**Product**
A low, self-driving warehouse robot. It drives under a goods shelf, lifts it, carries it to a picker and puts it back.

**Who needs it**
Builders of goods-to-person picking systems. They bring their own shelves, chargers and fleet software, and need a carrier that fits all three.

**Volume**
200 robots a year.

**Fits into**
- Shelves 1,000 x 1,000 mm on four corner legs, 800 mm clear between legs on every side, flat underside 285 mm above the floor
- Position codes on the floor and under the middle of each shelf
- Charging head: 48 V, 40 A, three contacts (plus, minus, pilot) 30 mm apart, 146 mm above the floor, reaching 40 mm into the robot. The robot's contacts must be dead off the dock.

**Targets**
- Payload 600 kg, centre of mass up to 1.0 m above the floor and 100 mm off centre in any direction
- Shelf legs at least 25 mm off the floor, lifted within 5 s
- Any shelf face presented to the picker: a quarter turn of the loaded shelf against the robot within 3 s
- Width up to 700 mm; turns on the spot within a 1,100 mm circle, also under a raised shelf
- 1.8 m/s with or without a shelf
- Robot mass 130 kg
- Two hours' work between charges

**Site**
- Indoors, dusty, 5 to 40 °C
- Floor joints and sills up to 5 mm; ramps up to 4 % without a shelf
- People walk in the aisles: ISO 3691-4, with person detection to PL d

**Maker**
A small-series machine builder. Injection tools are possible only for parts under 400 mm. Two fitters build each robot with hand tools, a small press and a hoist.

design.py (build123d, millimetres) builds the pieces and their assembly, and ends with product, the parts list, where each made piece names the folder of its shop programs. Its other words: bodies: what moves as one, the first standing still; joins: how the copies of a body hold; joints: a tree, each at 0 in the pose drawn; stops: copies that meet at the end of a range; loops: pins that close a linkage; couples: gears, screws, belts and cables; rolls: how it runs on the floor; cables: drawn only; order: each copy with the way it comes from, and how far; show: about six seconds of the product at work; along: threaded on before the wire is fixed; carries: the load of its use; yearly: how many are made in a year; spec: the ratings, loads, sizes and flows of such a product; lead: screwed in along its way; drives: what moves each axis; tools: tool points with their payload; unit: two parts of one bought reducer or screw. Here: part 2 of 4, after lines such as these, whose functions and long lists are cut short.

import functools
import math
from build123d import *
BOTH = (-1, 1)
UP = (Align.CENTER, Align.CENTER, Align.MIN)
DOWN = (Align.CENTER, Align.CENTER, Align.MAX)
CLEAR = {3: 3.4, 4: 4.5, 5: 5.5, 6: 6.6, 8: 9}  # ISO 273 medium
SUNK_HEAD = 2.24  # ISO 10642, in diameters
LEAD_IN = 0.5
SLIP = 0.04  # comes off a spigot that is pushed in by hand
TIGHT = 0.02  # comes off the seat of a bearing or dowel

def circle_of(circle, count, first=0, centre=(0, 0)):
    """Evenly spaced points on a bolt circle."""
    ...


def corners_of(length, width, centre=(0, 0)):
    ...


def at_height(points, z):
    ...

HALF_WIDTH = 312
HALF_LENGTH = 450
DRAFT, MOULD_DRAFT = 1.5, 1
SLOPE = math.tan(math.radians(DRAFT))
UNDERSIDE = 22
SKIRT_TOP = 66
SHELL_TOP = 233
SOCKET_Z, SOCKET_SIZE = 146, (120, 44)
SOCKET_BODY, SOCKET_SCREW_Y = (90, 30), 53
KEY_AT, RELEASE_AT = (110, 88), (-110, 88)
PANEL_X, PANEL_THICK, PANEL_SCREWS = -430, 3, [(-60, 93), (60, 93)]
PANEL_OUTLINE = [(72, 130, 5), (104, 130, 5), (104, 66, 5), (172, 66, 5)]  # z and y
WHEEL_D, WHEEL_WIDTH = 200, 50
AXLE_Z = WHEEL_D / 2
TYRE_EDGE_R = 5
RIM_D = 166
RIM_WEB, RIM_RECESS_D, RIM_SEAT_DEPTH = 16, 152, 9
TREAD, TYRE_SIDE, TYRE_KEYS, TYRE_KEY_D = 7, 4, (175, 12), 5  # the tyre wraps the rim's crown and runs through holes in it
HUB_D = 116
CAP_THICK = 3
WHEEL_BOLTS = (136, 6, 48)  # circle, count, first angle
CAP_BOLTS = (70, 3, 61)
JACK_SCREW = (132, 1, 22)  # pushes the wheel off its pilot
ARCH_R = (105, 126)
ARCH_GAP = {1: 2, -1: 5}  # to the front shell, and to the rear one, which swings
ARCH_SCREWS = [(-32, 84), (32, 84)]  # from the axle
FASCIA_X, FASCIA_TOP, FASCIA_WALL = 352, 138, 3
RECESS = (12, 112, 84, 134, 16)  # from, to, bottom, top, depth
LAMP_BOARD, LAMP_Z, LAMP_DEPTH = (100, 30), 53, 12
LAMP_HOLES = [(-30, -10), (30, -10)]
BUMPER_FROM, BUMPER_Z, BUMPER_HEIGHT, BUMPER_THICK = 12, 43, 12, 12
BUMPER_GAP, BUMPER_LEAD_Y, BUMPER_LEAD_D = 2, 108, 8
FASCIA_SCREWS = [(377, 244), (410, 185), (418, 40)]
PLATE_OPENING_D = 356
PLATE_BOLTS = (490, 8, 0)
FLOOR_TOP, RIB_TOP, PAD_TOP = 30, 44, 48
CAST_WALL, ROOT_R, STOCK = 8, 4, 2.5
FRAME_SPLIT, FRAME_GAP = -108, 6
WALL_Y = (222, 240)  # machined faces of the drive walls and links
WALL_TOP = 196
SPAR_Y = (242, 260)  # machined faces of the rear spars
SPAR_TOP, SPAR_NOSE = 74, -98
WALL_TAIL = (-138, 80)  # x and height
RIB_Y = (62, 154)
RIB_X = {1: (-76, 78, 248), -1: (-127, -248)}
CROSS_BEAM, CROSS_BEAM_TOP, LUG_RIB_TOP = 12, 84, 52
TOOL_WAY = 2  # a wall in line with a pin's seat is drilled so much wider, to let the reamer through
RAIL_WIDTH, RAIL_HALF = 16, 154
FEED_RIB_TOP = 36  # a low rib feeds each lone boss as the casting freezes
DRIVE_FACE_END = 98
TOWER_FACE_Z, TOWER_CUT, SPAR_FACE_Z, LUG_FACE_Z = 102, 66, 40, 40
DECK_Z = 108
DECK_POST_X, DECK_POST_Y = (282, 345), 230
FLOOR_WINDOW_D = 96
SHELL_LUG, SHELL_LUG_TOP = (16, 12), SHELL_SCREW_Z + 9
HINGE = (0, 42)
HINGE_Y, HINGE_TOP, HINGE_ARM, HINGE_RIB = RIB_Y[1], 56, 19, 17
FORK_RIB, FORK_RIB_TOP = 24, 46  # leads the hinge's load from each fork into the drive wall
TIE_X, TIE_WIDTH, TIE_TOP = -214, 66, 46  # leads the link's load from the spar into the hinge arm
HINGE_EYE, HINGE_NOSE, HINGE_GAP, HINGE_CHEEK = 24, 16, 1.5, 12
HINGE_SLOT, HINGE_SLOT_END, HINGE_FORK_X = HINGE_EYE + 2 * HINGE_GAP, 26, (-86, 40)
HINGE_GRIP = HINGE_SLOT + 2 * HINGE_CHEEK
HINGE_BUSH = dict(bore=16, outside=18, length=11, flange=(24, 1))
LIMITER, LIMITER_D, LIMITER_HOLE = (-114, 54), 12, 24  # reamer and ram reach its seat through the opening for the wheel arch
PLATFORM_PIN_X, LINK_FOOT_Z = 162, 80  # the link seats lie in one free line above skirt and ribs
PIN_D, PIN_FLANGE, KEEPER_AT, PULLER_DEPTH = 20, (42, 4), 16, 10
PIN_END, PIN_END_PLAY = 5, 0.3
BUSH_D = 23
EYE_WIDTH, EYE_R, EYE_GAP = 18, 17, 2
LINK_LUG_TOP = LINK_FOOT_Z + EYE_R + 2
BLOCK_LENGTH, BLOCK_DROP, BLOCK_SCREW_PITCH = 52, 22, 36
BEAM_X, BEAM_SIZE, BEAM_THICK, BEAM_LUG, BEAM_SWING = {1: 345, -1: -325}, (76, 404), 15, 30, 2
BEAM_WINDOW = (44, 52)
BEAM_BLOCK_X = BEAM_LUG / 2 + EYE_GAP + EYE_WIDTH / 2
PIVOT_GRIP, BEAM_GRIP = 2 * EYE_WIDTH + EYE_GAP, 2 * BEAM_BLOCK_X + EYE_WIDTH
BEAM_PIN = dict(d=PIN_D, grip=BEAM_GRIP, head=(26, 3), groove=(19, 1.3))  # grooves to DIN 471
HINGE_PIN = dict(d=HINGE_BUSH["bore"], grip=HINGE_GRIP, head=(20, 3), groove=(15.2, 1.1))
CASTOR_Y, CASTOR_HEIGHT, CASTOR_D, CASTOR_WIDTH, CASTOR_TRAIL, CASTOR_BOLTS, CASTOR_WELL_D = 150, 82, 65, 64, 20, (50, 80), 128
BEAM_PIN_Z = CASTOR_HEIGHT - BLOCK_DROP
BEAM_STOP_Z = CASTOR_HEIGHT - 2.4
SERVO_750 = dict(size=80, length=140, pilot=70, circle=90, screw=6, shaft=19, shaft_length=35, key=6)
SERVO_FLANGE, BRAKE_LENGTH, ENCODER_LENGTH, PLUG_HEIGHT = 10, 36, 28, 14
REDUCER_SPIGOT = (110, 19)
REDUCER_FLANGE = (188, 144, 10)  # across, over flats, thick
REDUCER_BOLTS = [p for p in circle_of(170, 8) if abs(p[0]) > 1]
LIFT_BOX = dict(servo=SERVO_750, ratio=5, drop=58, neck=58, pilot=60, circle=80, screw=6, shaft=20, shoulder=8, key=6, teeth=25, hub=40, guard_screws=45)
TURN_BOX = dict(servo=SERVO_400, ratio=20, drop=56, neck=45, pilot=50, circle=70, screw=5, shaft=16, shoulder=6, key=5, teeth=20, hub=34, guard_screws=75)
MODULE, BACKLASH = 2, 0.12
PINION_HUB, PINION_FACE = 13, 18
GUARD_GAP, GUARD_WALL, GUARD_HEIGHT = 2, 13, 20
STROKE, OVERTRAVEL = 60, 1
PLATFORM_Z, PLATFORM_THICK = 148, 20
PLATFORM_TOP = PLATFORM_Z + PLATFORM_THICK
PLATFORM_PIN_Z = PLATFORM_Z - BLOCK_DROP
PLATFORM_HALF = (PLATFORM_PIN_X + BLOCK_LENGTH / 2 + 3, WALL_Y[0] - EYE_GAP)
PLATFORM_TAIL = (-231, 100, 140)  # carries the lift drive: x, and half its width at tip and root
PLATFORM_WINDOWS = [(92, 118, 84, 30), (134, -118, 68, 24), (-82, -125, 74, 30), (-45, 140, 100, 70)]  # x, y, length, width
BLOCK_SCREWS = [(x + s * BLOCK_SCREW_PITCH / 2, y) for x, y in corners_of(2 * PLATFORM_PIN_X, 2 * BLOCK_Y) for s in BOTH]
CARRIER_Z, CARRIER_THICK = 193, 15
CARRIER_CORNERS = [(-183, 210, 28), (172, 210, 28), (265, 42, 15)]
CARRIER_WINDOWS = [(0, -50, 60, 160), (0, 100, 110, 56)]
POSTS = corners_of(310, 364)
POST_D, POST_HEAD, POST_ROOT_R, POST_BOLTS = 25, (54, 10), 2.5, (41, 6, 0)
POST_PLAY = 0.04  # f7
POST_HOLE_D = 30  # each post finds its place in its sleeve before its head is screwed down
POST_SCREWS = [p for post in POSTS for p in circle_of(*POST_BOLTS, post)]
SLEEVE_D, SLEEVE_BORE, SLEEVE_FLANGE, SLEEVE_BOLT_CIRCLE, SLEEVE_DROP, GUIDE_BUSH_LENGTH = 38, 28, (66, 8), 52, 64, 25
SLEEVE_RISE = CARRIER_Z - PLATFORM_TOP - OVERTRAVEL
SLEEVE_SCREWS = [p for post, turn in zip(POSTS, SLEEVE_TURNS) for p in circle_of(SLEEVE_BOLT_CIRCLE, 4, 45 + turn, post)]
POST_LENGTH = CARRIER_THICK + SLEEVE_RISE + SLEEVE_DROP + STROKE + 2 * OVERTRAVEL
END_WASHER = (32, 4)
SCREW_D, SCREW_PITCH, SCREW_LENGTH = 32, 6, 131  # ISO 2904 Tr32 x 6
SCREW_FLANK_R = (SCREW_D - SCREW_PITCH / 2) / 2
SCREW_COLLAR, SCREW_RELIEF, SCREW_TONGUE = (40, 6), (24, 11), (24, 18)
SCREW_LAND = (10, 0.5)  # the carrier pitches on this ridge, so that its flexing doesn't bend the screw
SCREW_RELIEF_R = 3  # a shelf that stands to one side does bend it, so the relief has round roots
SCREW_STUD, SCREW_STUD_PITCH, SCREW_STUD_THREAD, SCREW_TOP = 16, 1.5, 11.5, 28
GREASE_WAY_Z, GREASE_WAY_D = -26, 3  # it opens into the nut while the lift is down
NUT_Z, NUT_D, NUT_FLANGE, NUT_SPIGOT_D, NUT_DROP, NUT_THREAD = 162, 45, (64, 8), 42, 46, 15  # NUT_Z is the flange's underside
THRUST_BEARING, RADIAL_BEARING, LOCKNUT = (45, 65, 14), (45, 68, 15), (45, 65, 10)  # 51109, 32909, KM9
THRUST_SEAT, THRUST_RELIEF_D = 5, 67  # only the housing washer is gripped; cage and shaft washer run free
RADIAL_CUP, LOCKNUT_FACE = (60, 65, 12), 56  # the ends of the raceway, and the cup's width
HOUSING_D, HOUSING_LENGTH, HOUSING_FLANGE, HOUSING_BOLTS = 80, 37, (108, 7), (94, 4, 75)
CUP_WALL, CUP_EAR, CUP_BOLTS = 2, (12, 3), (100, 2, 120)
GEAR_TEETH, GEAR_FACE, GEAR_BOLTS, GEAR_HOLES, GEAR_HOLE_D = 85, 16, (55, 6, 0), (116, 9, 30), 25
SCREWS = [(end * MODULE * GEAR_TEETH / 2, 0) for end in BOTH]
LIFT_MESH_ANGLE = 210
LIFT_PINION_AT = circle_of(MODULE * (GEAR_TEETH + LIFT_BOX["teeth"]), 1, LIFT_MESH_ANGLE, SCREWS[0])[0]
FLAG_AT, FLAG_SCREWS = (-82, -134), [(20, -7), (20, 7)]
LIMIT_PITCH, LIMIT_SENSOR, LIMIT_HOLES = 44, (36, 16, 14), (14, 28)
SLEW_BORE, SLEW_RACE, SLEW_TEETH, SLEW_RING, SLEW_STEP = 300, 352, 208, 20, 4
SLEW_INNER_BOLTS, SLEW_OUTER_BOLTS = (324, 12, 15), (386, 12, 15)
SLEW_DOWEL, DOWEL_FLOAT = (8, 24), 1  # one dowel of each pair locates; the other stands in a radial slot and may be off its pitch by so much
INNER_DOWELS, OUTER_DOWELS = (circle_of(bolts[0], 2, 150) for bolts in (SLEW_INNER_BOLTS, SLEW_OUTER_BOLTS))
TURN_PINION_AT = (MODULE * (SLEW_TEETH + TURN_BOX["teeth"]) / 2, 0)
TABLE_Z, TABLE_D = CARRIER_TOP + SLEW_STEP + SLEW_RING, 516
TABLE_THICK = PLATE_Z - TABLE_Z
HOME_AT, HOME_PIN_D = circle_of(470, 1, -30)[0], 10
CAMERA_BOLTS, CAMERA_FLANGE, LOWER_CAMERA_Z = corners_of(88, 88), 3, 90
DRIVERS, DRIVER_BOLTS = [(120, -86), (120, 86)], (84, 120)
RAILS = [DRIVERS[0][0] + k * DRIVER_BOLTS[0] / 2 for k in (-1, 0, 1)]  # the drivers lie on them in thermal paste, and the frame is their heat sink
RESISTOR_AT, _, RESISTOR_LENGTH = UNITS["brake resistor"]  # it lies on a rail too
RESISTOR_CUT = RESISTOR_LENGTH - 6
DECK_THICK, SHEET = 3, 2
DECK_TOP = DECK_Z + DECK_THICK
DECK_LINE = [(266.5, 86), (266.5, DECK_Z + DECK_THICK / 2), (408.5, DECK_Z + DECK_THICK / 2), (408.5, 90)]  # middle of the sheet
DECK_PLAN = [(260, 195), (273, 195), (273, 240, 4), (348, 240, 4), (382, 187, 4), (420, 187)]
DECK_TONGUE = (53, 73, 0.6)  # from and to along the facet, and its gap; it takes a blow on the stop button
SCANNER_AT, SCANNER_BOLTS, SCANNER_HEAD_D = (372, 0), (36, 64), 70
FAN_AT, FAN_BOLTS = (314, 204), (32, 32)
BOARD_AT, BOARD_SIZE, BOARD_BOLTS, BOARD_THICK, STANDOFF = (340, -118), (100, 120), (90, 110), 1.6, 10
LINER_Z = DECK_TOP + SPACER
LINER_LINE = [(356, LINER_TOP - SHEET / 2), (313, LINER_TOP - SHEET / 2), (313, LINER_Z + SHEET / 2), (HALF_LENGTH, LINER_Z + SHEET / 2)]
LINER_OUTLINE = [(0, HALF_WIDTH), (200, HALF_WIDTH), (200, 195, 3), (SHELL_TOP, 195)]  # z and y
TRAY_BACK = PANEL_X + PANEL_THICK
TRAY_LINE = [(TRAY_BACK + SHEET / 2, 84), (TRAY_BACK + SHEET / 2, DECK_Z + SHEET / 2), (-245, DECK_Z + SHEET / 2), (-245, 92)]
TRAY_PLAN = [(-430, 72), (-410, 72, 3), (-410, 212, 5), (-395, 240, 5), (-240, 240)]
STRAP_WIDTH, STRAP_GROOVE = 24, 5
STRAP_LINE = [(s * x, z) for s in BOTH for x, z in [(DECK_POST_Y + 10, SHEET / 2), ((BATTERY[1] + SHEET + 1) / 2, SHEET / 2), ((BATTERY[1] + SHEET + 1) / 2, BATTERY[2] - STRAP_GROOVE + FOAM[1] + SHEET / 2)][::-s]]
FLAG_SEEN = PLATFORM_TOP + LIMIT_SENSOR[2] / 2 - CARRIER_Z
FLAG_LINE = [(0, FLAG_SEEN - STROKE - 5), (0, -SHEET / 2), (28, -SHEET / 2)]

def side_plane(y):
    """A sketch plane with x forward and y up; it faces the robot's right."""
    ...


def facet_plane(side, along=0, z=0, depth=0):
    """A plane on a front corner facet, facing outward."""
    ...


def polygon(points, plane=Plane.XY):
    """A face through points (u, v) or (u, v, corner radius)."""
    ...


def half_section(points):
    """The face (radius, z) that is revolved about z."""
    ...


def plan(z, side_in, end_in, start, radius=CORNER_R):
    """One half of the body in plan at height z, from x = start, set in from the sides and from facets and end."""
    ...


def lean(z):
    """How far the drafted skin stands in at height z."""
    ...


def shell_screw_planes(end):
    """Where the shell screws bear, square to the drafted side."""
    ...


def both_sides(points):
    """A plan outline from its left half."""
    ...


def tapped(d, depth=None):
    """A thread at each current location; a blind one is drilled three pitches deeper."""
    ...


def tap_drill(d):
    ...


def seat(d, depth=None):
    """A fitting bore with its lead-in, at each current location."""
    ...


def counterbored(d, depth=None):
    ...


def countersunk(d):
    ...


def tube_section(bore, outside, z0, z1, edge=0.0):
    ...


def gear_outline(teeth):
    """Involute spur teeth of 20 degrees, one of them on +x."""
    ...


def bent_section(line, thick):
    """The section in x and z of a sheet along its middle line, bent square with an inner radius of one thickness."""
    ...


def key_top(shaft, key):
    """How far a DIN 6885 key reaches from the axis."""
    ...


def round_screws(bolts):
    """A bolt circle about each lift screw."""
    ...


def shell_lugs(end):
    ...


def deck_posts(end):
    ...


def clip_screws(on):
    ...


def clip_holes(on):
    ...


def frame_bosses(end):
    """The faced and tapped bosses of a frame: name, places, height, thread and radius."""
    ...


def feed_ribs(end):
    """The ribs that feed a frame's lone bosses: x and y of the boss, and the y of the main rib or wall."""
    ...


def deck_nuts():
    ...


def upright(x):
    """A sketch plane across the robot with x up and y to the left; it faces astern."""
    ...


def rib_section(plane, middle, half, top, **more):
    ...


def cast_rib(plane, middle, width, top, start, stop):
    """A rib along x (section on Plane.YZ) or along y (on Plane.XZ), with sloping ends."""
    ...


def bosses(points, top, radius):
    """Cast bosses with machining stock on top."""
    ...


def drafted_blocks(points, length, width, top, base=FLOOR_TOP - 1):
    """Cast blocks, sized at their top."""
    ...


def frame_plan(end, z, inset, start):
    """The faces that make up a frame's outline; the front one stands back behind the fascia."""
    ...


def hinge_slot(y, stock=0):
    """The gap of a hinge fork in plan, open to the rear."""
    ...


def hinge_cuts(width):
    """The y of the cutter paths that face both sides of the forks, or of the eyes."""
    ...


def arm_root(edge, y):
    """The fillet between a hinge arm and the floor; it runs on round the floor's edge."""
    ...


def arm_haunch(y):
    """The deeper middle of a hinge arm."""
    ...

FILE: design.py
@functools.cache
def frame_casting(end):
    """The front (1) or rear (-1) frame as cast, parted at its underside."""
    start, far, wall_slope = FRAME_SPLIT + end * FRAME_GAP / 2, end * HALF_LENGTH, math.tan(math.radians(1.1))
    if end > 0:
        wall = (WALL_Y[0] + 4, WALL_Y[1] + STOCK, WALL_TOP)
        tail, high = WALL_TAIL
        profile = [(tail, UNDERSIDE), (tail + 1.5, high, 12), (-102, high, 8), (-97, 150, 20), (-52, WALL_TOP, 12), (52, WALL_TOP, 12), (122, 120, 20), (PLATFORM_PIN_X, 120), (PLATFORM_PIN_X + 5, 96),
                   (235, 96, 20), (330, 63, 20), (far, 63), (far, UNDERSIDE)]
    else:
        wall = (SPAR_Y[0] - STOCK, SPAR_Y[1] + STOCK, LINK_LUG_TOP)
        lug = [(-PLATFORM_PIN_X - s * x, z, r) for s in BOTH for x, z, r in [(EYE_R, LINK_LUG_TOP, 12), (2 * EYE_R, SPAR_TOP, 10)][::s]]
        profile = [(SPAR_NOSE, UNDERSIDE), (SPAR_NOSE - 1.5, SPAR_TOP, 15), *lug, (-250, SPAR_TOP, 20), (-330, 63, 20), (far, 63), (far, UNDERSIDE)]
    with BuildPart() as frame:
        # Tub
        extrude(frame_plan(end, UNDERSIDE, lean(UNDERSIDE), start), amount=SKIRT_TOP - UNDERSIDE, taper=DRAFT)
        for mouth in frame_plan(end, SKIRT_TOP, CAST_WALL, start - end * 20):
            with BuildPart(mode=Mode.SUBTRACT) as room:
                extrude(-mouth, amount=SKIRT_TOP - FLOOR_TOP, taper=DRAFT)
                fillet(room.edges().group_by(Axis.Z)[0], 2)
        for side in BOTH:
            with BuildSketch(side_plane(side * (wall[1] - 5))):
                with Locations((0, AXLE_Z)):
                    Circle(ARCH_R[1] + ARCH_GAP[end] + (end < 0))
                    Rectangle(150, 200, align=(Align.MAX if end > 0 else Align.MIN, Align.CENTER))
            extrude(amount=-side * 100, mode=Mode.SUBTRACT)
            if end < 0:
                with BuildSketch(Plane.XY.offset(FLOOR_TOP)):
                    with Locations((FRAME_SPLIT, side * (WALL_Y[0] + 8))):
                        RectangleRounded(2 * (FRAME_SPLIT - WALL_TAIL[0] + 6), 34, 4)
                extrude(amount=FLOOR_TOP - UNDERSIDE, dir=(0, 0, -1), taper=2 * DRAFT, mode=Mode.SUBTRACT)
        # Ribs, and the drive walls or spars
        with BuildPart():
            for side in BOTH:
                with BuildPart():
                    extrude(rib_section(Plane.YZ, side * (wall[0] + wall[1]) / 2, (wall[1] - wall[0]) / 2, wall[2] + 1, base=UNDERSIDE - 1, slope=wall_slope), amount=HALF_LENGTH + 1, both=True)
                    extrude(polygon(profile, Plane.XZ), amount=HALF_WIDTH, both=True, mode=Mode.INTERSECT)
                for y, to in zip(RIB_Y, (far, RIB_X[end][-1])):
                    extrude(rib_section(Plane.YZ.offset(RIB_X[end][0]), side * y, CAST_WALL / 2 - 0.5, RIB_TOP - 1), amount=to - RIB_X[end][0])
                cast_rib(Plane.YZ, side * RIB_Y[0], CROSS_BEAM, LUG_RIB_TOP, *sorted((RIB_X[end][-1], far)))
            for x in RIB_X[end]:
                reach = HINGE_Y if x == RIB_X[-1][0] else wall[0] + 5
                cast_rib(Plane.XZ, x, *((CROSS_BEAM, CROSS_BEAM_TOP) if x == RIB_X[-1][1] else (CAST_WALL, RIB_TOP)), -reach, reach)
            if end > 0:
                for x in RAILS:
                    cast_rib(Plane.XZ, x, RAIL_WIDTH, PAD_TOP + STOCK, -RAIL_HALF, RAIL_HALF)
                cast_rib(Plane.YZ, RESISTOR_AT[1], RAIL_WIDTH, PAD_TOP + STOCK, *(RESISTOR_AT[0] + s * (RESISTOR_LENGTH / 2 + 1) for s in BOTH))
            extrude(rib_section(Plane.XZ, BEAM_X[end], CAST_WALL, PAD_TOP + 6), amount=RIB_Y[0], both=True)
            extrude(frame_plan(end, 0, CAST_WALL / 2, start - end * 100), amount=WALL_TOP + 10, mode=Mode.INTERSECT)
        # Lugs and bosses
        drafted_blocks([(BEAM_X[end], 0)], BEAM_LUG + 2 * STOCK, 2 * EYE_R + 4, BEAM_PIN_Z + EYE_R)
        drafted_blocks([(BEAM_X[end], s * RIB_Y[0]) for s in BOTH], 26, 16 - 2 * STOCK * SLOPE, BEAM_STOP_Z + STOCK)
        drafted_blocks(shell_lugs(end), *SHELL_LUG, SHELL_LUG_TOP)
        for _, points, z, _, radius in frame_bosses(end):
            bosses(points, z, radius)
        for x, *ends in feed_ribs(end):
            cast_rib(Plane.XZ, x, CAST_WALL, FEED_RIB_TOP, *sorted(ends))
        if end > 0:
            drafted_blocks([(PLATFORM_PIN_X, s * sum(WALL_Y) / 2) for s in BOTH], 2 * EYE_R + 8, EYE_WIDTH + 3 * STOCK, PLATFORM_PIN_Z + EYE_R + 2)
        else:
            drafted_blocks([(-x, s * (DECK_POST_Y + 9)) for x in DECK_POST_X for s in BOTH], 10, 18, SPAR_TOP)
        # Hinge: two arms of the rear frame reach under the motors, into forks of the front one
        for y in (-HINGE_Y, HINGE_Y):
            if end > 0:
                drafted_blocks([(sum(HINGE_FORK_X) / 2, y)], HINGE_FORK_X[1] - HINGE_FORK_X[0], HINGE_GRIP + 2 * STOCK, HINGE_TOP)
                extrude(Pos(0, 0, HINGE_TOP + 1) * -hinge_slot(y, STOCK - 0.5), amount=HINGE_TOP + 2 - UNDERSIDE, taper=DRAFT, mode=Mode.SUBTRACT)
                cast_rib(Plane.XZ, RAILS[0], FORK_RIB, FORK_RIB_TOP, *sorted(math.copysign(v, y) for v in (HINGE_Y - HINGE_GRIP, WALL_Y[0] + 6)))
            else:
                cast_rib(Plane.YZ, y, HINGE_RIB, HINGE_TOP + 1, RIB_X[-1][1], start - 8)
                cast_rib(Plane.XZ, TIE_X, TIE_WIDTH, TIE_TOP, *sorted((y, math.copysign(SPAR_Y[0], y))))
                drafted_blocks([((RIB_X[-1][0] + HINGE[0]) / 2, y)], HINGE[0] - RIB_X[-1][0], HINGE_ARM, HINGE_TOP, UNDERSIDE)
                arm_haunch(y)
                arm_root(start, y)
                drafted_blocks([(HINGE[0], y)], 2 * HINGE_NOSE, HINGE_EYE + 2 * STOCK, HINGE_TOP, UNDERSIDE)
        # Wells for the castors and the lower camera
        wells = [((BEAM_X[end], s * CASTOR_Y), CASTOR_WELL_D) for s in BOTH] + [((0, 0), FLOOR_WINDOW_D)] * (end > 0)
        for at, across in wells:
            with Locations((*at, UNDERSIDE)):
                Cone(across / 2, across / 2 + 1, 20, align=UP, mode=Mode.SUBTRACT)
    return frame.part


def machine_both_frames(end):
    """Cuts that the two frames share: beam lug, beam stops, bosses and shell lugs."""
    for side in BOTH:
        with Locations((BEAM_X[end] + side * (BEAM_LUG / 2 + 10), 0, LUG_FACE_Z)):
            Box(20, 60, 50, align=UP, mode=Mode.SUBTRACT)
        with Locations((BEAM_X[end], side * RIB_Y[0], BEAM_STOP_Z)):
            Box(40, 20, 2 * STOCK, align=UP, mode=Mode.SUBTRACT)
    with Locations(Plane((BEAM_X[end] - end * BEAM_LUG / 2, 0, BEAM_PIN_Z), z_dir=(-end, 0, 0))):
        seat(PIN_D, BEAM_LUG + 1)
    for _, points, z, d, _ in frame_bosses(end):
        faced_and_tapped(points, z, d)
    with Locations(*shell_screw_planes(end)):
        Hole(5 / 2, 20)


def faced_and_tapped(points, z, d):
    with Locations(*at_height(points, z)):
        Cylinder(10, 2 * STOCK, align=UP, mode=Mode.SUBTRACT)
        tapped(d, 3 * d)


def across(x, y, z):
    """A plane on a face that looks sideways, away from the middle."""
    return Plane((x, y, z), x_dir=(-math.copysign(1, y), 0, 0), z_dir=(0, y, 0))


def make_front_frame():
    with BuildPart() as frame:
        add(frame_casting(1))
        machine_both_frames(1)
        with Locations(*[(x, 0, PAD_TOP) for x in RAILS]):
            Box(20, 2 * RAIL_HALF + 10, 2 * STOCK, align=UP, mode=Mode.SUBTRACT)
        with BuildSketch(Plane.XY.offset(PAD_TOP)), Locations(RESISTOR_AT):
            SlotCenterToCenter(RESISTOR_CUT, 20)
        extrude(amount=2 * STOCK, mode=Mode.SUBTRACT)
        with Locations(*at_height(DRIVERS, PAD_TOP)), GridLocations(*DRIVER_BOLTS, 2, 2):
            tapped(4, 12)
        with BuildSketch(Plane.XY.offset(FLOOR_TOP + 1)):
            with Locations(*[(HINGE[0], y) for y in hinge_cuts(HINGE_GRIP)]):
                SlotCenterToCenter(2 * HINGE_NOSE, 20)
        extrude(amount=HINGE_TOP - FLOOR_TOP, mode=Mode.SUBTRACT)
        for side in BOTH:
            y = side * WALL_Y[1]
            extrude(hinge_slot(side * HINGE_Y), amount=HINGE_TOP + 1, mode=Mode.SUBTRACT)
            with Locations(across(HINGE[0], side * (HINGE_Y + HINGE_GRIP / 2), HINGE[1])):
                seat(HINGE_PIN["d"], HINGE_GRIP + 1)
            with Locations(across(HINGE[0], y, HINGE[1])):
                Hole((HINGE_PIN["d"] + TOOL_WAY) / 2, EYE_WIDTH + 4)
            with Locations(across(PLATFORM_PIN_X, y, PLATFORM_PIN_Z - KEEPER_AT)):
                Hole(5 / 2, EYE_WIDTH + 1)
            with Locations((DRIVE_FACE_END, y + side * 10, 0)):
                Box(300, 20, 2 * WALL_TOP, align=(Align.MAX, Align.CENTER, Align.MIN), mode=Mode.SUBTRACT)
            with BuildSketch(Plane.XY.offset(TOWER_FACE_Z)), Locations((PLATFORM_PIN_X, y + side * 10), (PLATFORM_PIN_X, side * (WALL_Y[0] - 10))):
                SlotCenterToCenter(TOWER_CUT, 20)
            extrude(amount=50, mode=Mode.SUBTRACT)
            with Locations(across(LIMITER[0], y, LIMITER[1])):
                Hole(LIMITER_HOLE / 2, EYE_WIDTH + 1)
            for x, z, d in ((0, AXLE_Z, REDUCER_SPIGOT[0]), (PLATFORM_PIN_X, PLATFORM_PIN_Z, PIN_D)):
                with Locations(across(x, y, z)):
                    seat(d, EYE_WIDTH + 1)
            for points, d in ((REDUCER_BOLTS, 8), (ARCH_SCREWS, 5)):
                with Locations(across(0, y, AXLE_Z)), Locations(*points):
                    Hole(d / 2, EYE_WIDTH + 1)
    return frame.part


def make_rear_frame():
    with BuildPart() as frame:
        add(frame_casting(-1))
        machine_both_frames(-1)
        for side in BOTH:
            for y, start, z in spar_cuts():
                with Locations((start, side * y, z)):
                    Box(SPAR_NOSE + 8 - start, 20, 70, align=(Align.MIN, Align.CENTER, Align.MIN), mode=Mode.SUBTRACT)
                    Cylinder(10, 70, align=UP, mode=Mode.SUBTRACT)
            with Locations(-across(-PLATFORM_PIN_X, side * SPAR_Y[0], LINK_FOOT_Z)):
                seat(BUSH_D, EYE_WIDTH + 1)
            with Locations(-across(HINGE[0], side * (HINGE_Y - HINGE_EYE / 2), HINGE[1])):
                seat(HINGE_BUSH["outside"], HINGE_EYE + 1)
            with Locations(across(LIMITER[0], side * SPAR_Y[1], LIMITER[1])):
                seat(LIMITER_D - TIGHT, EYE_WIDTH + 1)
            with Locations(upright(-HALF_LENGTH)), Locations((BUMPER_Z, side * BUMPER_LEAD_Y)):
                Hole(BUMPER_LEAD_D / 2, 2 * CAST_WALL)
        with Locations(Plane((RIB_X[-1][1], 0, BEAM_PIN_Z), z_dir=(1, 0, 0))):
            Hole((PIN_D + TOOL_WAY) / 2, CROSS_BEAM)
        with Locations(*[(HINGE[0], y, 0) for y in hinge_cuts(HINGE_EYE)]):
            Box(3 * HINGE_NOSE, 20, HINGE_TOP + 1, align=UP, mode=Mode.SUBTRACT)
    return frame.part


def spar_cuts():
    """Cutter paths along a rear spar: y, the x where each ends, and its floor."""
    behind = -PLATFORM_PIN_X - EYE_R - 5
    return [(SPAR_Y[0] - 10, behind, SPAR_FACE_Z), (SPAR_Y[1] + 10, behind, SPAR_FACE_Z), (SPAR_Y[0] - 10, WALL_TAIL[0] - 4, UNDERSIDE - 0.5)]


def make_pivot_block():
    half, low = BLOCK_LENGTH / 2, -BLOCK_DROP - EYE_R
    with BuildPart() as block:
        extrude(polygon([(-half, 0), (-half, low, 15), (half, low, 15), (half, 0)], Plane.XZ), amount=EYE_WIDTH / 2, both=True)
        with Locations(across(0, EYE_WIDTH / 2, -BLOCK_DROP)):
            seat(BUSH_D)
        with GridLocations(BLOCK_SCREW_PITCH, 0, 2, 1):
            tapped(8, 17)
    return block.part


def make_link():
    length = PLATFORM_PIN_Z - LINK_FOOT_Z
    with BuildPart() as link:
        with BuildSketch():
            SlotCenterToCenter(length, 2 * EYE_R)
        extrude(amount=EYE_WIDTH)
        for face in (Plane.XY.offset(EYE_WIDTH), -Plane.XY):
            with Locations(face), GridLocations(length, 0, 2, 1):
                seat(PIN_D)
        with GridLocations(length - 2 * KEEPER_AT, 0, 2, 1):
            tapped(5)
    return link.part


def pin_profile(d, grip, head, groove):
    """A headed slip pin. Head and circlip lie on the same fork, so the bushes' flanges take side loads and the circlip none."""
    r, rim, start, end = (d - SLIP) / 2, head[0] / 2, grip + PIN_END_PLAY, grip + PIN_END
    return [(0, -head[1]), (rim - LEAD_IN, -head[1]), (rim, LEAD_IN - head[1]), (rim, 0), (r, 0), (r, start), (groove[0] / 2, start),
            (groove[0] / 2, start + groove[1]), (r, start + groove[1]), (r, end - 1), (r - 1, end), (0, end)]


def pivot_pin_profile():
    r, rim, high = (PIN_D - SLIP) / 2, PIN_FLANGE[0] / 2, PIN_FLANGE[1]
    return [(0, -high), (rim - LEAD_IN, -high), (rim, LEAD_IN - high), (rim, 0), (r, 0), (r, PIVOT_GRIP - 1), (r - 1, PIVOT_GRIP), (0, PIVOT_GRIP)]


def turned(profile):
    with BuildPart() as piece:
        revolve(half_section(profile))
    return piece.part


def make_pivot_pin():
    """A slip pin: one screw keeps its flange, and an M8 screw in its end draws it."""
    with BuildPart() as pin:
        revolve(half_section(pivot_pin_profile()))
        with Locations(-Plane.XY.offset(-PIN_FLANGE[1])):
            tapped(8, PULLER_DEPTH)
        with Locations((KEEPER_AT, 0)):
            Hole(CLEAR[5] / 2)
    return pin.part


def make_beam_pin():
    return turned(pin_profile(**BEAM_PIN))


def make_hinge_pin():
    return turned(pin_profile(**HINGE_PIN))


def beam_screws():
    """The screws of the two castors, and those of the two pivot blocks."""
    return [p for s in BOTH for p in corners_of(*CASTOR_BOLTS, (0, s * CASTOR_Y))], corners_of(2 * BEAM_BLOCK_X, BLOCK_SCREW_PITCH)


def make_swing_beam():
    with BuildPart() as beam:
        with BuildSketch():
            RectangleRounded(*BEAM_SIZE, 12)
            with Locations(*beam_screws()[1]):
                Circle(CLEAR[8] / 2, mode=Mode.SUBTRACT)
            with GridLocations(0, 2 * CASTOR_Y, 1, 2):
                RectangleRounded(*BEAM_WINDOW, 12, mode=Mode.SUBTRACT)
        extrude(amount=BEAM_THICK)
        with Locations(*beam_screws()[0]):
            tapped(8)
    return beam.part


# ---- Wheels; z = 0 is the outer face


def rim_crown():
    seat, crown, near, far = RIM_D / 2, WHEEL_D / 2 - TREAD, -TYRE_SIDE, TYRE_SIDE - WHEEL_WIDTH
    return [(seat, 0), (seat, near), (crown - 1, near), (crown, near - 1), (crown, far + 1), (crown - 1, far), (seat, far), (seat, -WHEEL_WIDTH)]


def rim_bore():
    hub, recess, c = HUB_D / 2, RIM_RECESS_D / 2, LEAD_IN
    return [(recess + c, -WHEEL_WIDTH), (recess, c - WHEEL_WIDTH), (recess, -RIM_WEB), (hub + c, -RIM_WEB), (hub, c - RIM_WEB), (hub, -1), (hub + 1, 0)]


def make_wheel_rim():
    with BuildPart() as rim:
        revolve(half_section(rim_crown() + rim_bore()))
        with Locations(*circle_of(*TYRE_KEYS)):
            Hole(TYRE_KEY_D / 2)
        with Locations(*circle_of(*WHEEL_BOLTS)):
            counterbored(6, RIM_SEAT_DEPTH)
        with Locations(*circle_of(*JACK_SCREW)):
            tapped(8)
    return rim.part


def make_tyre():
    """Polyurethane of 93 Shore A, moulded onto the rim."""
    with BuildPart() as tyre:
        revolve(half_section(rim_crown() + [(WHEEL_D / 2, -WHEEL_WIDTH, TYRE_EDGE_R), (WHEEL_D / 2, 0, TYRE_EDGE_R)]))
        with Locations(*circle_of(*TYRE_KEYS)):
            Cylinder(TYRE_KEY_D / 2, WHEEL_WIDTH, align=DOWN)
    return tyre.part


def make_hub_cap():
    with BuildPart() as cap:
        Cylinder(HUB_D / 2 - 0.5, CAP_THICK, align=DOWN)
        with Locations(*circle_of(*CAP_BOLTS)):
            countersunk(4)
    return cap.part


# ---- Lift and turntable


def windowed(half_outline, windows):
    with BuildSketch() as blank:
        add(polygon(both_sides(half_outline)))
        for x, y, length, width in windows:
            with Locations((x, y)):
                RectangleRounded(length, width, 10, mode=Mode.SUBTRACT)
    return blank.sketch.face()


def platform_blank():
    (x, y), (tail, tip, root) = PLATFORM_HALF, PLATFORM_TAIL
    return windowed([(tail, tip, 10), (-x, root, 20), (-x, y, 5), (x, y, 5)], PLATFORM_WINDOWS)

def make_platform():
    top = PLATFORM_THICK
    with BuildPart() as platform:
        extrude(platform_blank(), amount=top)
        with Locations(*at_height(POSTS, top)):
            seat(SLEEVE_D)
        with Locations(*SLEEVE_SCREWS):
            tapped(6)
        with Locations(*at_height(SCREWS, top)):
            seat(HOUSING_FLANGE[0] + 0.5, HOUSING_FLANGE[1])
            Hole(HOUSING_D / 2)
        with Locations(*round_screws(HOUSING_BOLTS)):
            tapped(5)
        with Locations(*round_screws(CUP_BOLTS)):
            tapped(4)
        with Locations(LIFT_PINION_AT):
            Hole(LIFT_BOX["pilot"] / 2)
        with Locations(*at_height(circle_of(LIFT_BOX["circle"], 4, 45, LIFT_PINION_AT), top)):
            counterbored(LIFT_BOX["screw"])
        with Locations(*at_height(BLOCK_SCREWS, top)):
            counterbored(8)
        with Locations(*at_height(limit_screws(), top)):
            tapped(3, 8)
        with Locations(*at_height(guard_screws(LIFT_BOX, LIFT_MESH_ANGLE, LIFT_PINION_AT), top), *[Pos(0, 0, -PLATFORM_Z) * p for p in clip_screws("platform")]):
            tapped(4, 12)
    return platform.part


def limit_places():
    """The two lift sensors face the flag across 2 mm."""
    return [Location((FLAG_AT[0] + s * LIMIT_PITCH / 2, FLAG_AT[1] - SHEET / 2 - 2, PLATFORM_TOP), (0, 0, -90)) for s in BOTH]


def limit_screws():
    return [(place.position.X, place.position.Y - back) for place in limit_places() for back in LIMIT_HOLES]


def carrier_blank():
    return windowed(CARRIER_CORNERS, CARRIER_WINDOWS)


def tongue_slots():
    with BuildSketch() as slots:
        with Locations(*SCREWS):
            SlotOverall(SCREW_TONGUE[0] + 12, SCREW_TONGUE[1])
    return slots.sketch.faces()


def make_carrier():
    top = CARRIER_THICK
    with BuildPart() as carrier:
        extrude(carrier_blank(), amount=top)
        extrude(tongue_slots(), amount=top, mode=Mode.SUBTRACT)
        with Locations(*POSTS):
            Hole(POST_HOLE_D / 2)
        with Locations(*POST_SCREWS):
            tapped(6)
        with Locations(*circle_of(*SLEW_INNER_BOLTS), HOME_AT):
            tapped(8)
        with Locations(*INNER_DOWELS):
            Hole((SLEW_DOWEL[0] - TIGHT) / 2)
        with Locations(TURN_PINION_AT):
            Hole(TURN_BOX["pilot"] / 2)
        with Locations(*at_height(circle_of(TURN_BOX["circle"], 4, 45, TURN_PINION_AT), top)):
            counterbored(TURN_BOX["screw"])
        with Locations(*CAMERA_BOLTS, *flag_screws(), *guard_screws(TURN_BOX, 0, TURN_PINION_AT), *clip_holes("carrier")):
            tapped(4)
    return carrier.part


def flag_screws():
    return [(FLAG_AT[0] - v, FLAG_AT[1] + u) for u, v in FLAG_SCREWS]


def sleeve_profile():
    bore, body, flange, c = SLEEVE_BORE / 2, (SLEEVE_D - SLIP) / 2, SLEEVE_FLANGE[0] / 2, LEAD_IN
    tube = tube_section(2 * bore, 2 * body, -SLEEVE_DROP, SLEEVE_RISE, c)
    return tube[:4] + [(body, 0), (flange, 0), (flange, SLEEVE_FLANGE[1] - c), (flange - c, SLEEVE_FLANGE[1]), (body, SLEEVE_FLANGE[1])] + tube[4:]


def make_guide_sleeve():
    with BuildPart() as sleeve:
        revolve(half_section(sleeve_profile()))
        with Locations(*circle_of(SLEEVE_BOLT_CIRCLE, 4, 45)):
            Hole(CLEAR[6] / 2)
    return sleeve.part


def post_profile():
    r, head, top, c = (POST_D - POST_PLAY) / 2, POST_HEAD[0] / 2, POST_HEAD[1], LEAD_IN
    return [(0, -POST_LENGTH), (r - 1, -POST_LENGTH), (r, 1 - POST_LENGTH), (r, 0, POST_ROOT_R), (head, 0), (head, top - c), (head - c, top), (0, top)]


def make_guide_post():
    with BuildPart() as post:
        revolve(half_section(post_profile()))
        with Locations(-Plane.XY.offset(-POST_LENGTH)):
            tapped(8, 20)
        with Locations(*circle_of(*POST_BOLTS)):
            Hole(CLEAR[6] / 2)
    return post.part


def make_end_washer():
    return turned(tube_section(CLEAR[8], END_WASHER[0], 0, END_WASHER[1]))


def lift_screw_profile():
    r, relief, collar, tongue, top = SCREW_D / 2, SCREW_RELIEF[0] / 2, SCREW_COLLAR[0] / 2, SCREW_TONGUE[0] / 2, CARRIER_THICK - 1
    under, stud = -SCREW_COLLAR[1], SCREW_STUD / 2
    return [(0, -SCREW_LENGTH), (relief, -SCREW_LENGTH), (r, 3 - SCREW_LENGTH), (r, under - SCREW_RELIEF[1]), (relief, under - SCREW_RELIEF[1], SCREW_RELIEF_R), (relief, under, SCREW_RELIEF_R),
            (collar, under), (collar, 0), (tongue, 0), (tongue, top - LEAD_IN), (tongue - LEAD_IN, top), (stud, top), (stud, SCREW_TOP - 1), (stud - 1, SCREW_TOP), (0, SCREW_TOP)]


def groove_half(r, outside):
    """Half the width of the 30 degree thread groove at a radius, with its play."""
    return SCREW_PITCH / 4 + 0.05 + (r - SCREW_FLANK_R) * math.tan(math.radians(15)) * (1 if outside else -1)


def thread_groove(inner, outer, start, turns, outside):
    """Cuts a right-hand trapezoidal groove, from +x at height start."""
    width = functools.partial(groove_half, outside=outside)
    with BuildPart() as turn:
        with BuildLine() as path:
            Helix(SCREW_PITCH, SCREW_PITCH, SCREW_FLANK_R)
        sweep(half_section([(inner, -width(inner)), (outer, -width(outer)), (outer, width(outer)), (inner, width(inner))]), path.line, is_frenet=True)
    for k in range(turns):
        add(Pos(0, 0, start + k * SCREW_PITCH) * turn.part, mode=Mode.SUBTRACT)


def collar_reliefs():
    """What is milled off the collar before and behind its ridge."""
    with BuildSketch() as reliefs:
        with GridLocations(SCREW_LAND[0] + 24, 0, 2, 1):
            Rectangle(24, SCREW_COLLAR[0] + 12)
        Circle(SCREW_TONGUE[0] / 2 + 0.2, mode=Mode.SUBTRACT)
        fillet(reliefs.vertices(), 3.2)
    return reliefs.sketch


@functools.cache
def make_lift_screw():
    with BuildPart() as screw:
        revolve(Rot(0, 0, 90) * half_section(lift_screw_profile()))
        with GridLocations(0, SCREW_TONGUE[1] - 0.1 + 10, 1, 2):
            Box(SCREW_COLLAR[0], 10, CARRIER_THICK, align=UP, mode=Mode.SUBTRACT)
        extrude(collar_reliefs(), amount=-SCREW_LAND[1], mode=Mode.SUBTRACT)
        thread_groove((SCREW_D - SCREW_PITCH - 1) / 2, SCREW_D / 2 + 0.5, -SCREW_LENGTH - 3, 20, True)
        with Locations((0, 0, SCREW_TOP)):
            Hole(6 / 2, 9)
            Hole(tap_drill(6) / 2, SCREW_TOP - GREASE_WAY_Z + 2)
        with Locations(Plane((0, 0, GREASE_WAY_Z), z_dir=(1, 0, 0))):
            Cylinder(GREASE_WAY_D / 2, SCREW_D, align=UP, mode=Mode.SUBTRACT)
    return screw.part


def other_hand(part):
    with BuildPart() as piece:
        add(part)
        mirror(about=Plane.XZ, mode=Mode.REPLACE)
    return piece.part


def make_front_lift_screw():
    return other_hand(make_lift_screw())


def lift_nut_profile():
    """The journal is 45 k5."""
    bore, journal, flange, spigot, c = (SCREW_D - SCREW_PITCH) / 2, (NUT_D + 0.01) / 2, NUT_FLANGE[0] / 2, (NUT_SPIGOT_D - SLIP) / 2, LEAD_IN
    top = NUT_FLANGE[1] + GEAR_FACE / 2
    return [(bore, 1 - NUT_DROP), (bore + 1, -NUT_DROP), (journal - 1, -NUT_DROP), (journal, 1 - NUT_DROP), (journal, 0), (flange, 0), (flange, NUT_FLANGE[1]), (spigot, NUT_FLANGE[1]),
            (spigot, top - c), (spigot - c, top), (bore + 1, top), (bore, top - 1)]


@functools.cache
def make_lift_nut():
    with BuildPart() as nut:
        revolve(Rot(0, 0, 90) * half_section(lift_nut_profile()))
        with Locations(*circle_of(*GEAR_BOLTS)):
            tapped(4)
        first = CARRIER_Z - SCREW_LENGTH - 3 - NUT_Z + 8 * SCREW_PITCH + SCREW_PITCH / 2
        thread_groove((SCREW_D - SCREW_PITCH - 1) / 2, SCREW_D / 2 + 0.5, first, 12, False)
    return nut.part


def make_front_lift_nut():
    return other_hand(make_lift_nut())


def housing_profile():
    body, flange, c = (HOUSING_D - SLIP) / 2, HOUSING_FLANGE[0] / 2, LEAD_IN
    thrust, radial, waist, shoulder = (THRUST_BEARING[1] - TIGHT) / 2, (RADIAL_BEARING[1] - TIGHT) / 2, NUT_D / 2 + 1.5, RADIAL_CUP[0] / 2 + 0.5
    floor, low, under, roof = NUT_Z - THRUST_BEARING[2] - PLATFORM_TOP, -HOUSING_LENGTH, -HOUSING_FLANGE[1], RADIAL_CUP[2] - HOUSING_LENGTH
    relief, land = THRUST_RELIEF_D / 2, floor + THRUST_SEAT
    return [(radial, low + c), (radial + c, low), (body - c, low), (body, low + c), (body, under - 2), (body - 0.4, under - 2), (body - 0.4, under), (flange - c, under), (flange, under + c), (flange, 0),
            (relief + c, 0), (relief, -c), (relief, land + 2), (thrust, land), (thrust, floor), (waist, floor), (waist, roof + 1), (shoulder, roof + 1), (shoulder, roof), (radial, roof)]


def make_nut_housing():
    with BuildPart() as housing:
        revolve(half_section(housing_profile()))
        with Locations(*circle_of(*HOUSING_BOLTS)):
            countersunk(5)
    return housing.part


def make_grease_cup():
    """Shuts the nut's bearings and the lowered screw off from floor dust, and keeps their grease; z = 0 is the platform's underside."""
    mouth, neck, tube = HOUSING_D / 2 + 0.3, LOCKNUT[1] / 2 + 2, SCREW_D / 2 + 2.5
    skirt, step, floor = PLATFORM_THICK - HOUSING_LENGTH - 1, NUT_Z - NUT_DROP - 2 - PLATFORM_Z, CARRIER_Z - SCREW_LENGTH - 3 - PLATFORM_Z
    taper = math.tan(math.radians(MOULD_DRAFT))
    inside = [(mouth - skirt * taper, 0), (mouth, skirt), (neck, step, 1), (tube + (step - floor) * taper, step, 3), (tube, floor, 1), (0, floor)]
    outside = [(r + CUP_WALL * (r > 0), z - CUP_WALL * (z < skirt), *(CUP_WALL + 2 - radius for radius in rounded)) for r, z, *rounded in inside]
    with BuildPart() as cup:
        with BuildSketch():
            SlotCenterToCenter(CUP_BOLTS[0], CUP_EAR[0], rotation=CUP_BOLTS[2])
            Circle(mouth + CUP_WALL / 2, mode=Mode.SUBTRACT)
        extrude(amount=-CUP_EAR[1])
        revolve(half_section(inside + outside[::-1]))
        with Locations(*circle_of(*CUP_BOLTS)):
            Hole(CLEAR[4] / 2, CUP_EAR[1])
    return cup.part


def make_lift_gear():
    with BuildPart() as gear:
        extrude(gear_outline(GEAR_TEETH), amount=GEAR_FACE)
        with Locations(Plane.XY.offset(GEAR_FACE), -Plane.XY):
            seat(NUT_SPIGOT_D)
        with Locations(*at_height(circle_of(*GEAR_BOLTS[:2], -LIFT_MESH_ANGLE), GEAR_FACE)):
            counterbored(4)
        with Locations(*circle_of(*GEAR_HOLES)):
            Hole(GEAR_HOLE_D / 2)
    return gear.part


def pinion(box):
    with BuildPart() as wheel:
        Cylinder(box["hub"] / 2, PINION_HUB, align=UP)
        extrude(Pos(0, 0, PINION_HUB) * gear_outline(box["teeth"]), amount=PINION_FACE)
        with Locations(Plane.XY.offset(PINION_HUB + PINION_FACE), -Plane.XY):
            seat(box["shaft"])
        Box(key_top(box["shaft"], box["key"]) + 0.3, box["key"], 100, align=(Align.MIN, Align.CENTER, Align.CENTER), mode=Mode.SUBTRACT)  # DIN 6885
        with Locations(Plane((0, 0, PINION_HUB / 2), z_dir=(1, 0, 0))):
            Cylinder(4 / 2, box["hub"], align=UP, mode=Mode.SUBTRACT)
    return wheel.part


def make_lift_pinion():
    return pinion(LIFT_BOX)


def make_turntable_pinion():
    return pinion(TURN_BOX)


def guard_bore(teeth):
    return MODULE * (teeth + 2) + 2 * GUARD_GAP


def guard_screws(box, turn=0, centre=(0, 0)):
    return [circle_of(guard_bore(box["teeth"]) + GUARD_WALL, 1, turn + s * box["guard_screws"], centre)[0] for s in BOTH]


def nip_guard(box, wheel_teeth):
    """Rings a pinion and fills both nips, against fingers and cables; the wheel lies toward -x."""
    bore = guard_bore(box["teeth"]) / 2
    with BuildPart() as guard:
        with BuildSketch() as outline:
            Circle(bore + GUARD_WALL)
            Circle(bore, mode=Mode.SUBTRACT)
            with Locations((-MODULE * (box["teeth"] + wheel_teeth) / 2, 0)):
                Circle(guard_bore(wheel_teeth) / 2, mode=Mode.SUBTRACT)
            fillet(outline.vertices().filter_by(lambda v: v.X < 0), 1)
        extrude(amount=GUARD_HEIGHT)
        with Locations(*at_height(guard_screws(box), GUARD_HEIGHT)):
            countersunk(4)
    return guard.part


def make_lift_guard():
    return nip_guard(LIFT_BOX, GEAR_TEETH)


def make_turntable_guard():
    return nip_guard(TURN_BOX, SLEW_TEETH)


def make_turntable_ring():
    with BuildPart() as ring:
        revolve(half_section(tube_section(PLATE_OPENING_D, TABLE_D, 0, TABLE_THICK)))
        with Locations(*at_height(circle_of(*SLEW_OUTER_BOLTS), TABLE_THICK)):
            countersunk(8)
        with Locations(*circle_of(*PLATE_BOLTS)):
            tapped(8)
        with Locations(HOME_AT):
            Hole((HOME_PIN_D - TIGHT) / 2)
        with Locations(*OUTER_DOWELS):
            Hole((SLEW_DOWEL[0] - TIGHT) / 2)
    return ring.part


# ---- Sheet metal


def make_lift_flag():
    stem, tip = 13, LIMIT_PITCH / 2 + 8
    upper, lower = FLAG_SEEN, FLAG_SEEN - STROKE
    with BuildPart() as flag:
        extrude(bent_section(FLAG_LINE, SHEET), amount=tip, both=True)
        extrude(polygon([(-stem, 1), (stem, 1), (stem, upper + 5, 1), (tip, upper + 5, 2), (tip, upper - 5, 2), (stem, upper - 5, 1), (stem, lower - 5, 2),
                         (-tip, lower - 5, 2), (-tip, lower + 5, 2), (-stem, lower + 5, 1)], Plane.YZ), amount=50, both=True, mode=Mode.INTERSECT)
        with Locations(*FLAG_SCREWS):
            Hole(CLEAR[4] / 2)
    return flag.part


def make_electronics_deck():
    start, stop, gap = DECK_TONGUE
    tip = RECESS[4] + FASCIA_WALL + gap
    tongue = [(*tuple(facet_plane(1, along, 0, depth).origin)[:2], 2) for along, depth in ((start, tip), (stop, tip), (stop + 4, tip + 38))]
    with BuildPart() as deck:
        extrude(bent_section(DECK_LINE, DECK_THICK), amount=HALF_WIDTH, both=True)
        extrude(polygon(both_sides(DECK_PLAN[:4] + tongue + DECK_PLAN[4:])), amount=SHELL_TOP, mode=Mode.INTERSECT)
        for points, d in ((deck_posts(1) + corners_of(*SCANNER_BOLTS, SCANNER_AT), CLEAR[5]), (deck_nuts(), 5.4), (corners_of(*BOARD_BOLTS, BOARD_AT), 4.2), ([FAN_AT], 30), (both_sides(FASCIA_SCREWS[:1]), 7)):
            with Locations(*at_height(points, DECK_TOP)):
                Hole(d / 2, 2 * DECK_THICK)
    return deck.part


def make_slot_liner():
    with BuildPart() as liner:
        extrude(bent_section(LINER_LINE, SHEET), amount=HALF_WIDTH, both=True)
        extrude(plan(0, 8, 15, LINER_LINE[1][0] - 10), amount=SHELL_TOP, mode=Mode.INTERSECT)
        extrude(polygon(both_sides(LINER_OUTLINE), upright(HALF_LENGTH)), amount=HALF_LENGTH, mode=Mode.INTERSECT)
        for points, d in ((deck_posts(1)[2:], CLEAR[5]), ([SCANNER_AT], SCANNER_HEAD_D + 4)):
            with Locations(*at_height(points, LINER_Z)):
                Hole(d / 2, 2 * SHEET)
    return liner.part


def make_battery_tray():
    with BuildPart() as tray:
        extrude(bent_section(TRAY_LINE, SHEET), amount=HALF_WIDTH, both=True)
        extrude(polygon(both_sides(TRAY_PLAN)), amount=SHELL_TOP, mode=Mode.INTERSECT)
        with Locations(*at_height(deck_posts(-1), DECK_Z)):
            Hole(CLEAR[5] / 2, 2 * SHEET)
        with Locations(Plane.YZ.offset(TRAY_BACK)), Locations(*PANEL_SCREWS):
            Hole(5.4 / 2, 2 * SHEET)
    return tray.part


def make_socket_panel():
    """Two screws free it, and the battery then slides out astern; x is up, and z points out of the robot."""
    with BuildPart() as panel:
        with BuildSketch():
            add(polygon(both_sides(PANEL_OUTLINE)))
            with Locations((SOCKET_Z, 0)):
                RectangleRounded(SOCKET_BODY[1] + 1, SOCKET_BODY[0] + 1, 1, mode=Mode.SUBTRACT)
            for points, d in (([(s * SOCKET_SCREW_Y, SOCKET_Z) for s in BOTH], 5.4), ([KEY_AT, RELEASE_AT], 16.4), (PANEL_SCREWS, CLEAR[4])):
                with Locations(*[(z, y) for y, z in points]):
                    Circle(d / 2, mode=Mode.SUBTRACT)
        extrude(amount=PANEL_THICK)
    return panel.part


def make_battery_strap():
    with BuildPart() as strap:
        extrude(bent_section(STRAP_LINE, SHEET), amount=STRAP_WIDTH / 2, both=True)
        with GridLocations(2 * DECK_POST_Y, 0, 2, 1):
            Hole(6 / 2, 2 * SHEET)
    return strap.part


# ---- Boards


def board(size, holes):
    with BuildPart() as laminate:
        with BuildSketch():
            Rectangle(*size)
            with Locations(*holes):
                Circle(3.2 / 2, mode=Mode.SUBTRACT)
        extrude(amount=BOARD_THICK)
    return laminate.part


def make_control_board():
    return board(BOARD_SIZE, corners_of(*BOARD_BOLTS))


def make_lamp_board():
    return board(LAMP_BOARD, LAMP_HOLES)


# ---- Bought: fasteners and bearings


def socket_screw(d, length, head, key):
    """head: its outline (radius, z), from the shank to the top."""
    tip = min(0.12 * d, 0.6)
    with BuildPart() as screw:
        revolve(half_section([(0, -length), (d / 2 - tip, -length), (d / 2, tip - length), *head, (0, head[-1][1])]))
        with BuildSketch(Plane.XY.offset(head[-1][1])):
            RegularPolygon(key / 2, 6, major_radius=False)
        extrude(amount=-0.42 * d, mode=Mode.SUBTRACT)
    return screw.part


@functools.cache
def make_cap_screw(d, length):
    head, key = {3: (5.5, 2.5), 4: (7, 3), 5: (8.5, 4), 6: (10, 5), 8: (13, 6)}[d]  # ISO 4762
    return socket_screw(d, length, [(d / 2, 0), (head / 2, 0), (head / 2, 0.9 * d), (head / 2 - 0.1 * d, d)], key)


@functools.cache
def make_button_screw(d, length):
    head, key = {4: (7.6, 2.5), 5: (9.5, 3), 8: (14, 5)}[d]  # ISO 7380
    return socket_screw(d, length, [(d / 2, 0), (head / 2, 0), (head / 2, 0.08 * d), (0.4 * head, 0.36 * d, 0.6 * d), (0.39 * d, 0.55 * d)], key)


@functools.cache
def make_sunk_screw(d, length):
    return socket_screw(d, length, [(d / 2, (1 - SUNK_HEAD) * d / 2), (SUNK_HEAD * d / 2, 0)], {4: 2.5, 5: 3, 8: 5}[d])


def make_set_screw(d, length):
    return socket_screw(d, length, [(d / 2, 0)], d / 2)


def make_tapping_screw():
    with BuildPart() as screw:
        revolve(half_section([(0, -9.5), (0.3, -9.5), (1.45, -7.2), (1.45, 0), (2.75, 0), (2.75, 1.4), (1.8, 2.4), (0, 2.4)]))
        with Locations((0, 0, 2.4)), PolarLocations(0, 2, angular_range=180):
            Box(3, 0.7, 2.6, mode=Mode.SUBTRACT)
    return screw.part


def make_dowel(d, length):
    r = d / 2 + 0.01  # ISO 2338 m6
    return turned([(0, 0), (r - 1, 0), (r, 1), (r, length - 1), (r - 1, length), (0, length)])


def make_ring(bore, outside, length, edge=0.0):
    """A plain bearing ring, bush, seal or spacer."""
    return turned(tube_section(bore, outside, 0, length, edge))


def make_flanged_bush(bore, outside, length, flange):
    """As sold: pressing it in closes its bore to size."""
    r, body = bore / 2 + 0.025, outside / 2 + 0.025
    return turned([(r, -length), (body - 0.3, -length), (body, 0.8 - length), (body, 0), (flange[0] / 2, 0), (flange[0] / 2, flange[1]), (r, flange[1])])


def make_bearing_cup():
    small, large, width = RADIAL_CUP
    outside = RADIAL_BEARING[1] / 2
    return turned([(large / 2, 0), (outside, 0), (outside, width - 0.6), (outside - 0.6, width), (small / 2, width)])


def make_bearing_cone():
    """With its rollers; z = 0 is the cup's narrow face."""
    small, large, width = RADIAL_CUP
    bore, back = RADIAL_BEARING[0] / 2, width - RADIAL_BEARING[2]
    return turned([(bore, back + 0.6), (bore + 0.6, back), (LOCKNUT_FACE / 2, back), (large / 2 - 0.03, 0), (small / 2 - 0.03, width), (bore + 0.6, width), (bore, width - 0.6)])


def make_hex_nut(d, flats, height):
    with BuildPart() as nut:
        with BuildSketch():
            RegularPolygon(flats / 2, 6, major_radius=False)
            Circle(d / 2, mode=Mode.SUBTRACT)
        extrude(amount=height)
    return nut.part


def make_grease_nipple():
    with BuildPart() as nipple:
        with BuildSketch():
            RegularPolygon(7 / 2, 6, major_radius=False)
        extrude(amount=3)
        revolve(half_section([(0, -5.5), (3, -5.5), (3, 3), (2.2, 5.5), (3.25, 7.5), (2, 10.5), (0, 10.5)]))
    return nipple.part


def make_eye_bolt():
    with BuildPart() as bolt:
        revolve(half_section([(0, -13), (3.4, -13), (4, -12.4), (4, 0), (10, 0), (10, 3), (8, 6), (0, 6)]))
        with Locations(Location((0, 0, 18), (90, 0, 0))):
            Torus(14, 4)
    return bolt.part


def make_circlip(groove):
    r = groove[0] / 2
    with BuildPart() as clip:
        with BuildSketch():
            with Locations((0, -0.4)):
                Circle(r + 2.2)
            with Locations((-3, r + 1.7), (3, r + 1.7)):
                Circle(2.3)
                Circle(1, mode=Mode.SUBTRACT)
            Circle(r, mode=Mode.SUBTRACT)
            Rectangle(1.6, 20, align=(Align.CENTER, Align.MIN), mode=Mode.SUBTRACT)
        extrude(amount=groove[1] - 0.1)
    return clip.part


def make_locknut():
    with BuildPart() as nut:
        revolve(half_section([(LOCKNUT[0] / 2, 0), (LOCKNUT_FACE / 2, 0), (LOCKNUT[1] / 2, -3), (LOCKNUT[1] / 2, -LOCKNUT[2]), (LOCKNUT[0] / 2, -LOCKNUT[2])]))
        with PolarLocations(LOCKNUT[1] / 2, 4):
            Box(5, 6, 30, mode=Mode.SUBTRACT)
    return nut.part


def make_clinch_nut():
    return turned([(2, -0.9), (2.7, -0.9), (2.7, 0), (3.95, 0), (3.95, 2), (2, 2)])


def make_hex_spacer(d, across_flats, length, thread_length):
    with BuildPart() as spacer:
        with BuildSketch():
            RegularPolygon(across_flats / 2, 6, major_radius=False)
        extrude(amount=length)
        Cylinder(d / 2, thread_length, align=DOWN)
        with Locations((0, 0, length)):
            Hole(d / 2, thread_length)
    return spacer.part


def make_panel_nut(d):
    return make_hex_nut(d, d + 4, -4)


# ---- Bought: drives and castors


def servo_section(servo):
    with BuildSketch() as section:
        RectangleRounded(servo["size"], servo["size"], 6)
        with Locations(*corners_of(servo["size"], servo["size"])):
            notch = servo["size"] - servo["circle"] / math.sqrt(2) + 2 * servo["screw"] + 1
            RectangleRounded(notch, notch, 5, mode=Mode.SUBTRACT)
    return section.sketch.face()


def servo_plugs(servo):
    """The middles of the power plug and the encoder plug, along the shaft."""
    return ENCODER_LENGTH + BRAKE_LENGTH / 2 - servo["length"], ENCODER_LENGTH / 2 - servo["length"]


def make_servo_stator(servo):
    """The flange is at z = 0, the shaft points to +z and the plugs to +x."""
    length = servo["length"] - BRAKE_LENGTH - ENCODER_LENGTH
    with BuildPart() as stator:
        extrude(servo_section(servo), amount=-length)
        with BuildSketch():
            RectangleRounded(servo["size"], servo["size"], 4)
        extrude(amount=-SERVO_FLANGE)
        Cylinder((servo["pilot"] - SLIP) / 2, 3, align=UP)
        chamfer(stator.edges().group_by(Axis.Z)[-1], LEAD_IN)
        Hole(servo["shaft"] / 2 + 0.03)
        with Locations((0, 0, -SERVO_FLANGE - 2)):
            Cylinder(0.28 * servo["size"] + 0.5, length - SERVO_FLANGE - 12, align=DOWN, mode=Mode.SUBTRACT)
        with Locations(*circle_of(servo["circle"], 4, 45)):
            Hole(CLEAR[servo["screw"]] / 2)
    return stator.part


def make_servo_brake(servo):
    middle = servo_plugs(servo)[0]
    with BuildPart() as brake:
        extrude(Pos(0, 0, middle) * servo_section(servo), amount=BRAKE_LENGTH / 2, both=True)
        with Locations((servo["size"] / 2, 0, middle)):
            Box(2 * PLUG_HEIGHT, 18, 22)
        with Locations((0, 0, middle)):
            Cylinder(0.33 * servo["size"] + 1, 5, mode=Mode.SUBTRACT)
            Hole(servo["shaft"] / 2 + 0.5)
    return brake.part


def make_servo_encoder(servo):
    middle = servo_plugs(servo)[1]
    with BuildPart() as encoder:
        with Locations((0, 0, middle)):
            Cylinder(0.42 * servo["size"], ENCODER_LENGTH)
            fillet(encoder.edges().sort_by(Axis.Z)[0], 4)
            Box(servo["size"] / 2 + PLUG_HEIGHT, 18, 16, align=(Align.MIN, Align.CENTER, Align.CENTER))
            Cylinder(0.25 * servo["size"] + 1, ENCODER_LENGTH, align=UP, mode=Mode.SUBTRACT)
    return encoder.part


def make_servo_rotor(servo):
    brake, encoder = servo_plugs(servo)
    magnets = servo["length"] - BRAKE_LENGTH - ENCODER_LENGTH - SERVO_FLANGE - 12
    with BuildPart() as rotor:
        for z, radius, length in ((encoder + 2, servo["shaft"] / 2, servo["shaft_length"] - encoder - 2), (encoder + 2, 0.25 * servo["size"], 2),
                                  (brake - 2, 0.33 * servo["size"], 4), (-SERVO_FLANGE - 1.9 - magnets, 0.28 * servo["size"], magnets - 0.2)):
            with Locations((0, 0, z)):
                Cylinder(radius, length, align=UP)
        with Locations((0, 0, 8)):
            Box(key_top(servo["shaft"], servo["key"]), servo["key"], servo["shaft_length"] - 10, align=(Align.MIN, Align.CENTER, Align.MIN))
    return rotor.part


def make_input_hub(servo, sun=0):
    """A reducer's keyed input, in its motor's coordinates."""
    end = servo["shaft_length"] + 4
    with BuildPart() as hub:
        revolve(half_section([(servo["shaft"] / 2, 6), (servo["shaft"] - 2, 6), (servo["shaft"] - 2, end), (0, end), (0, end - 4), (servo["shaft"] / 2, end - 4)]))
        Box(key_top(servo["shaft"], servo["key"]) + 0.3, servo["key"], end - 4, align=(Align.MIN, Align.CENTER, Align.MIN), mode=Mode.SUBTRACT)
        if sun:
            with Locations((0, 0, end)):
                Cylinder(8, sun, align=UP)
    return hub.part


def motor_seat(servo):
    """The pilot, input bore and threads for a motor, behind the current location."""
    Hole(servo["pilot"] / 2, 4)
    Hole(servo["shaft"] - 1.95, servo["shaft_length"] + 4.1)
    with Locations(*circle_of(servo["circle"], 4, 45)):
        Hole(servo["screw"] / 2, 13)


def make_reducer_carrier():
    """z runs outward from the drive wall."""
    with BuildPart() as carrier:
        with BuildSketch():
            Circle(REDUCER_FLANGE[0] / 2)
            Rectangle(REDUCER_FLANGE[0] + 2, REDUCER_FLANGE[1], mode=Mode.INTERSECT)
            with Locations(*REDUCER_BOLTS):
                Circle(CLEAR[8] / 2, mode=Mode.SUBTRACT)
        extrude(amount=REDUCER_FLANGE[2])
        Cylinder((REDUCER_SPIGOT[0] - SLIP) / 2, REDUCER_SPIGOT[1], align=DOWN)
        chamfer(carrier.edges().group_by(Axis.Z)[0], 1)
        Cylinder(50, 52, align=UP)
        Hole(8.5)
        with Locations(-Plane.XY.offset(-REDUCER_SPIGOT[1])):
            motor_seat(SERVO_750)
    return carrier.part
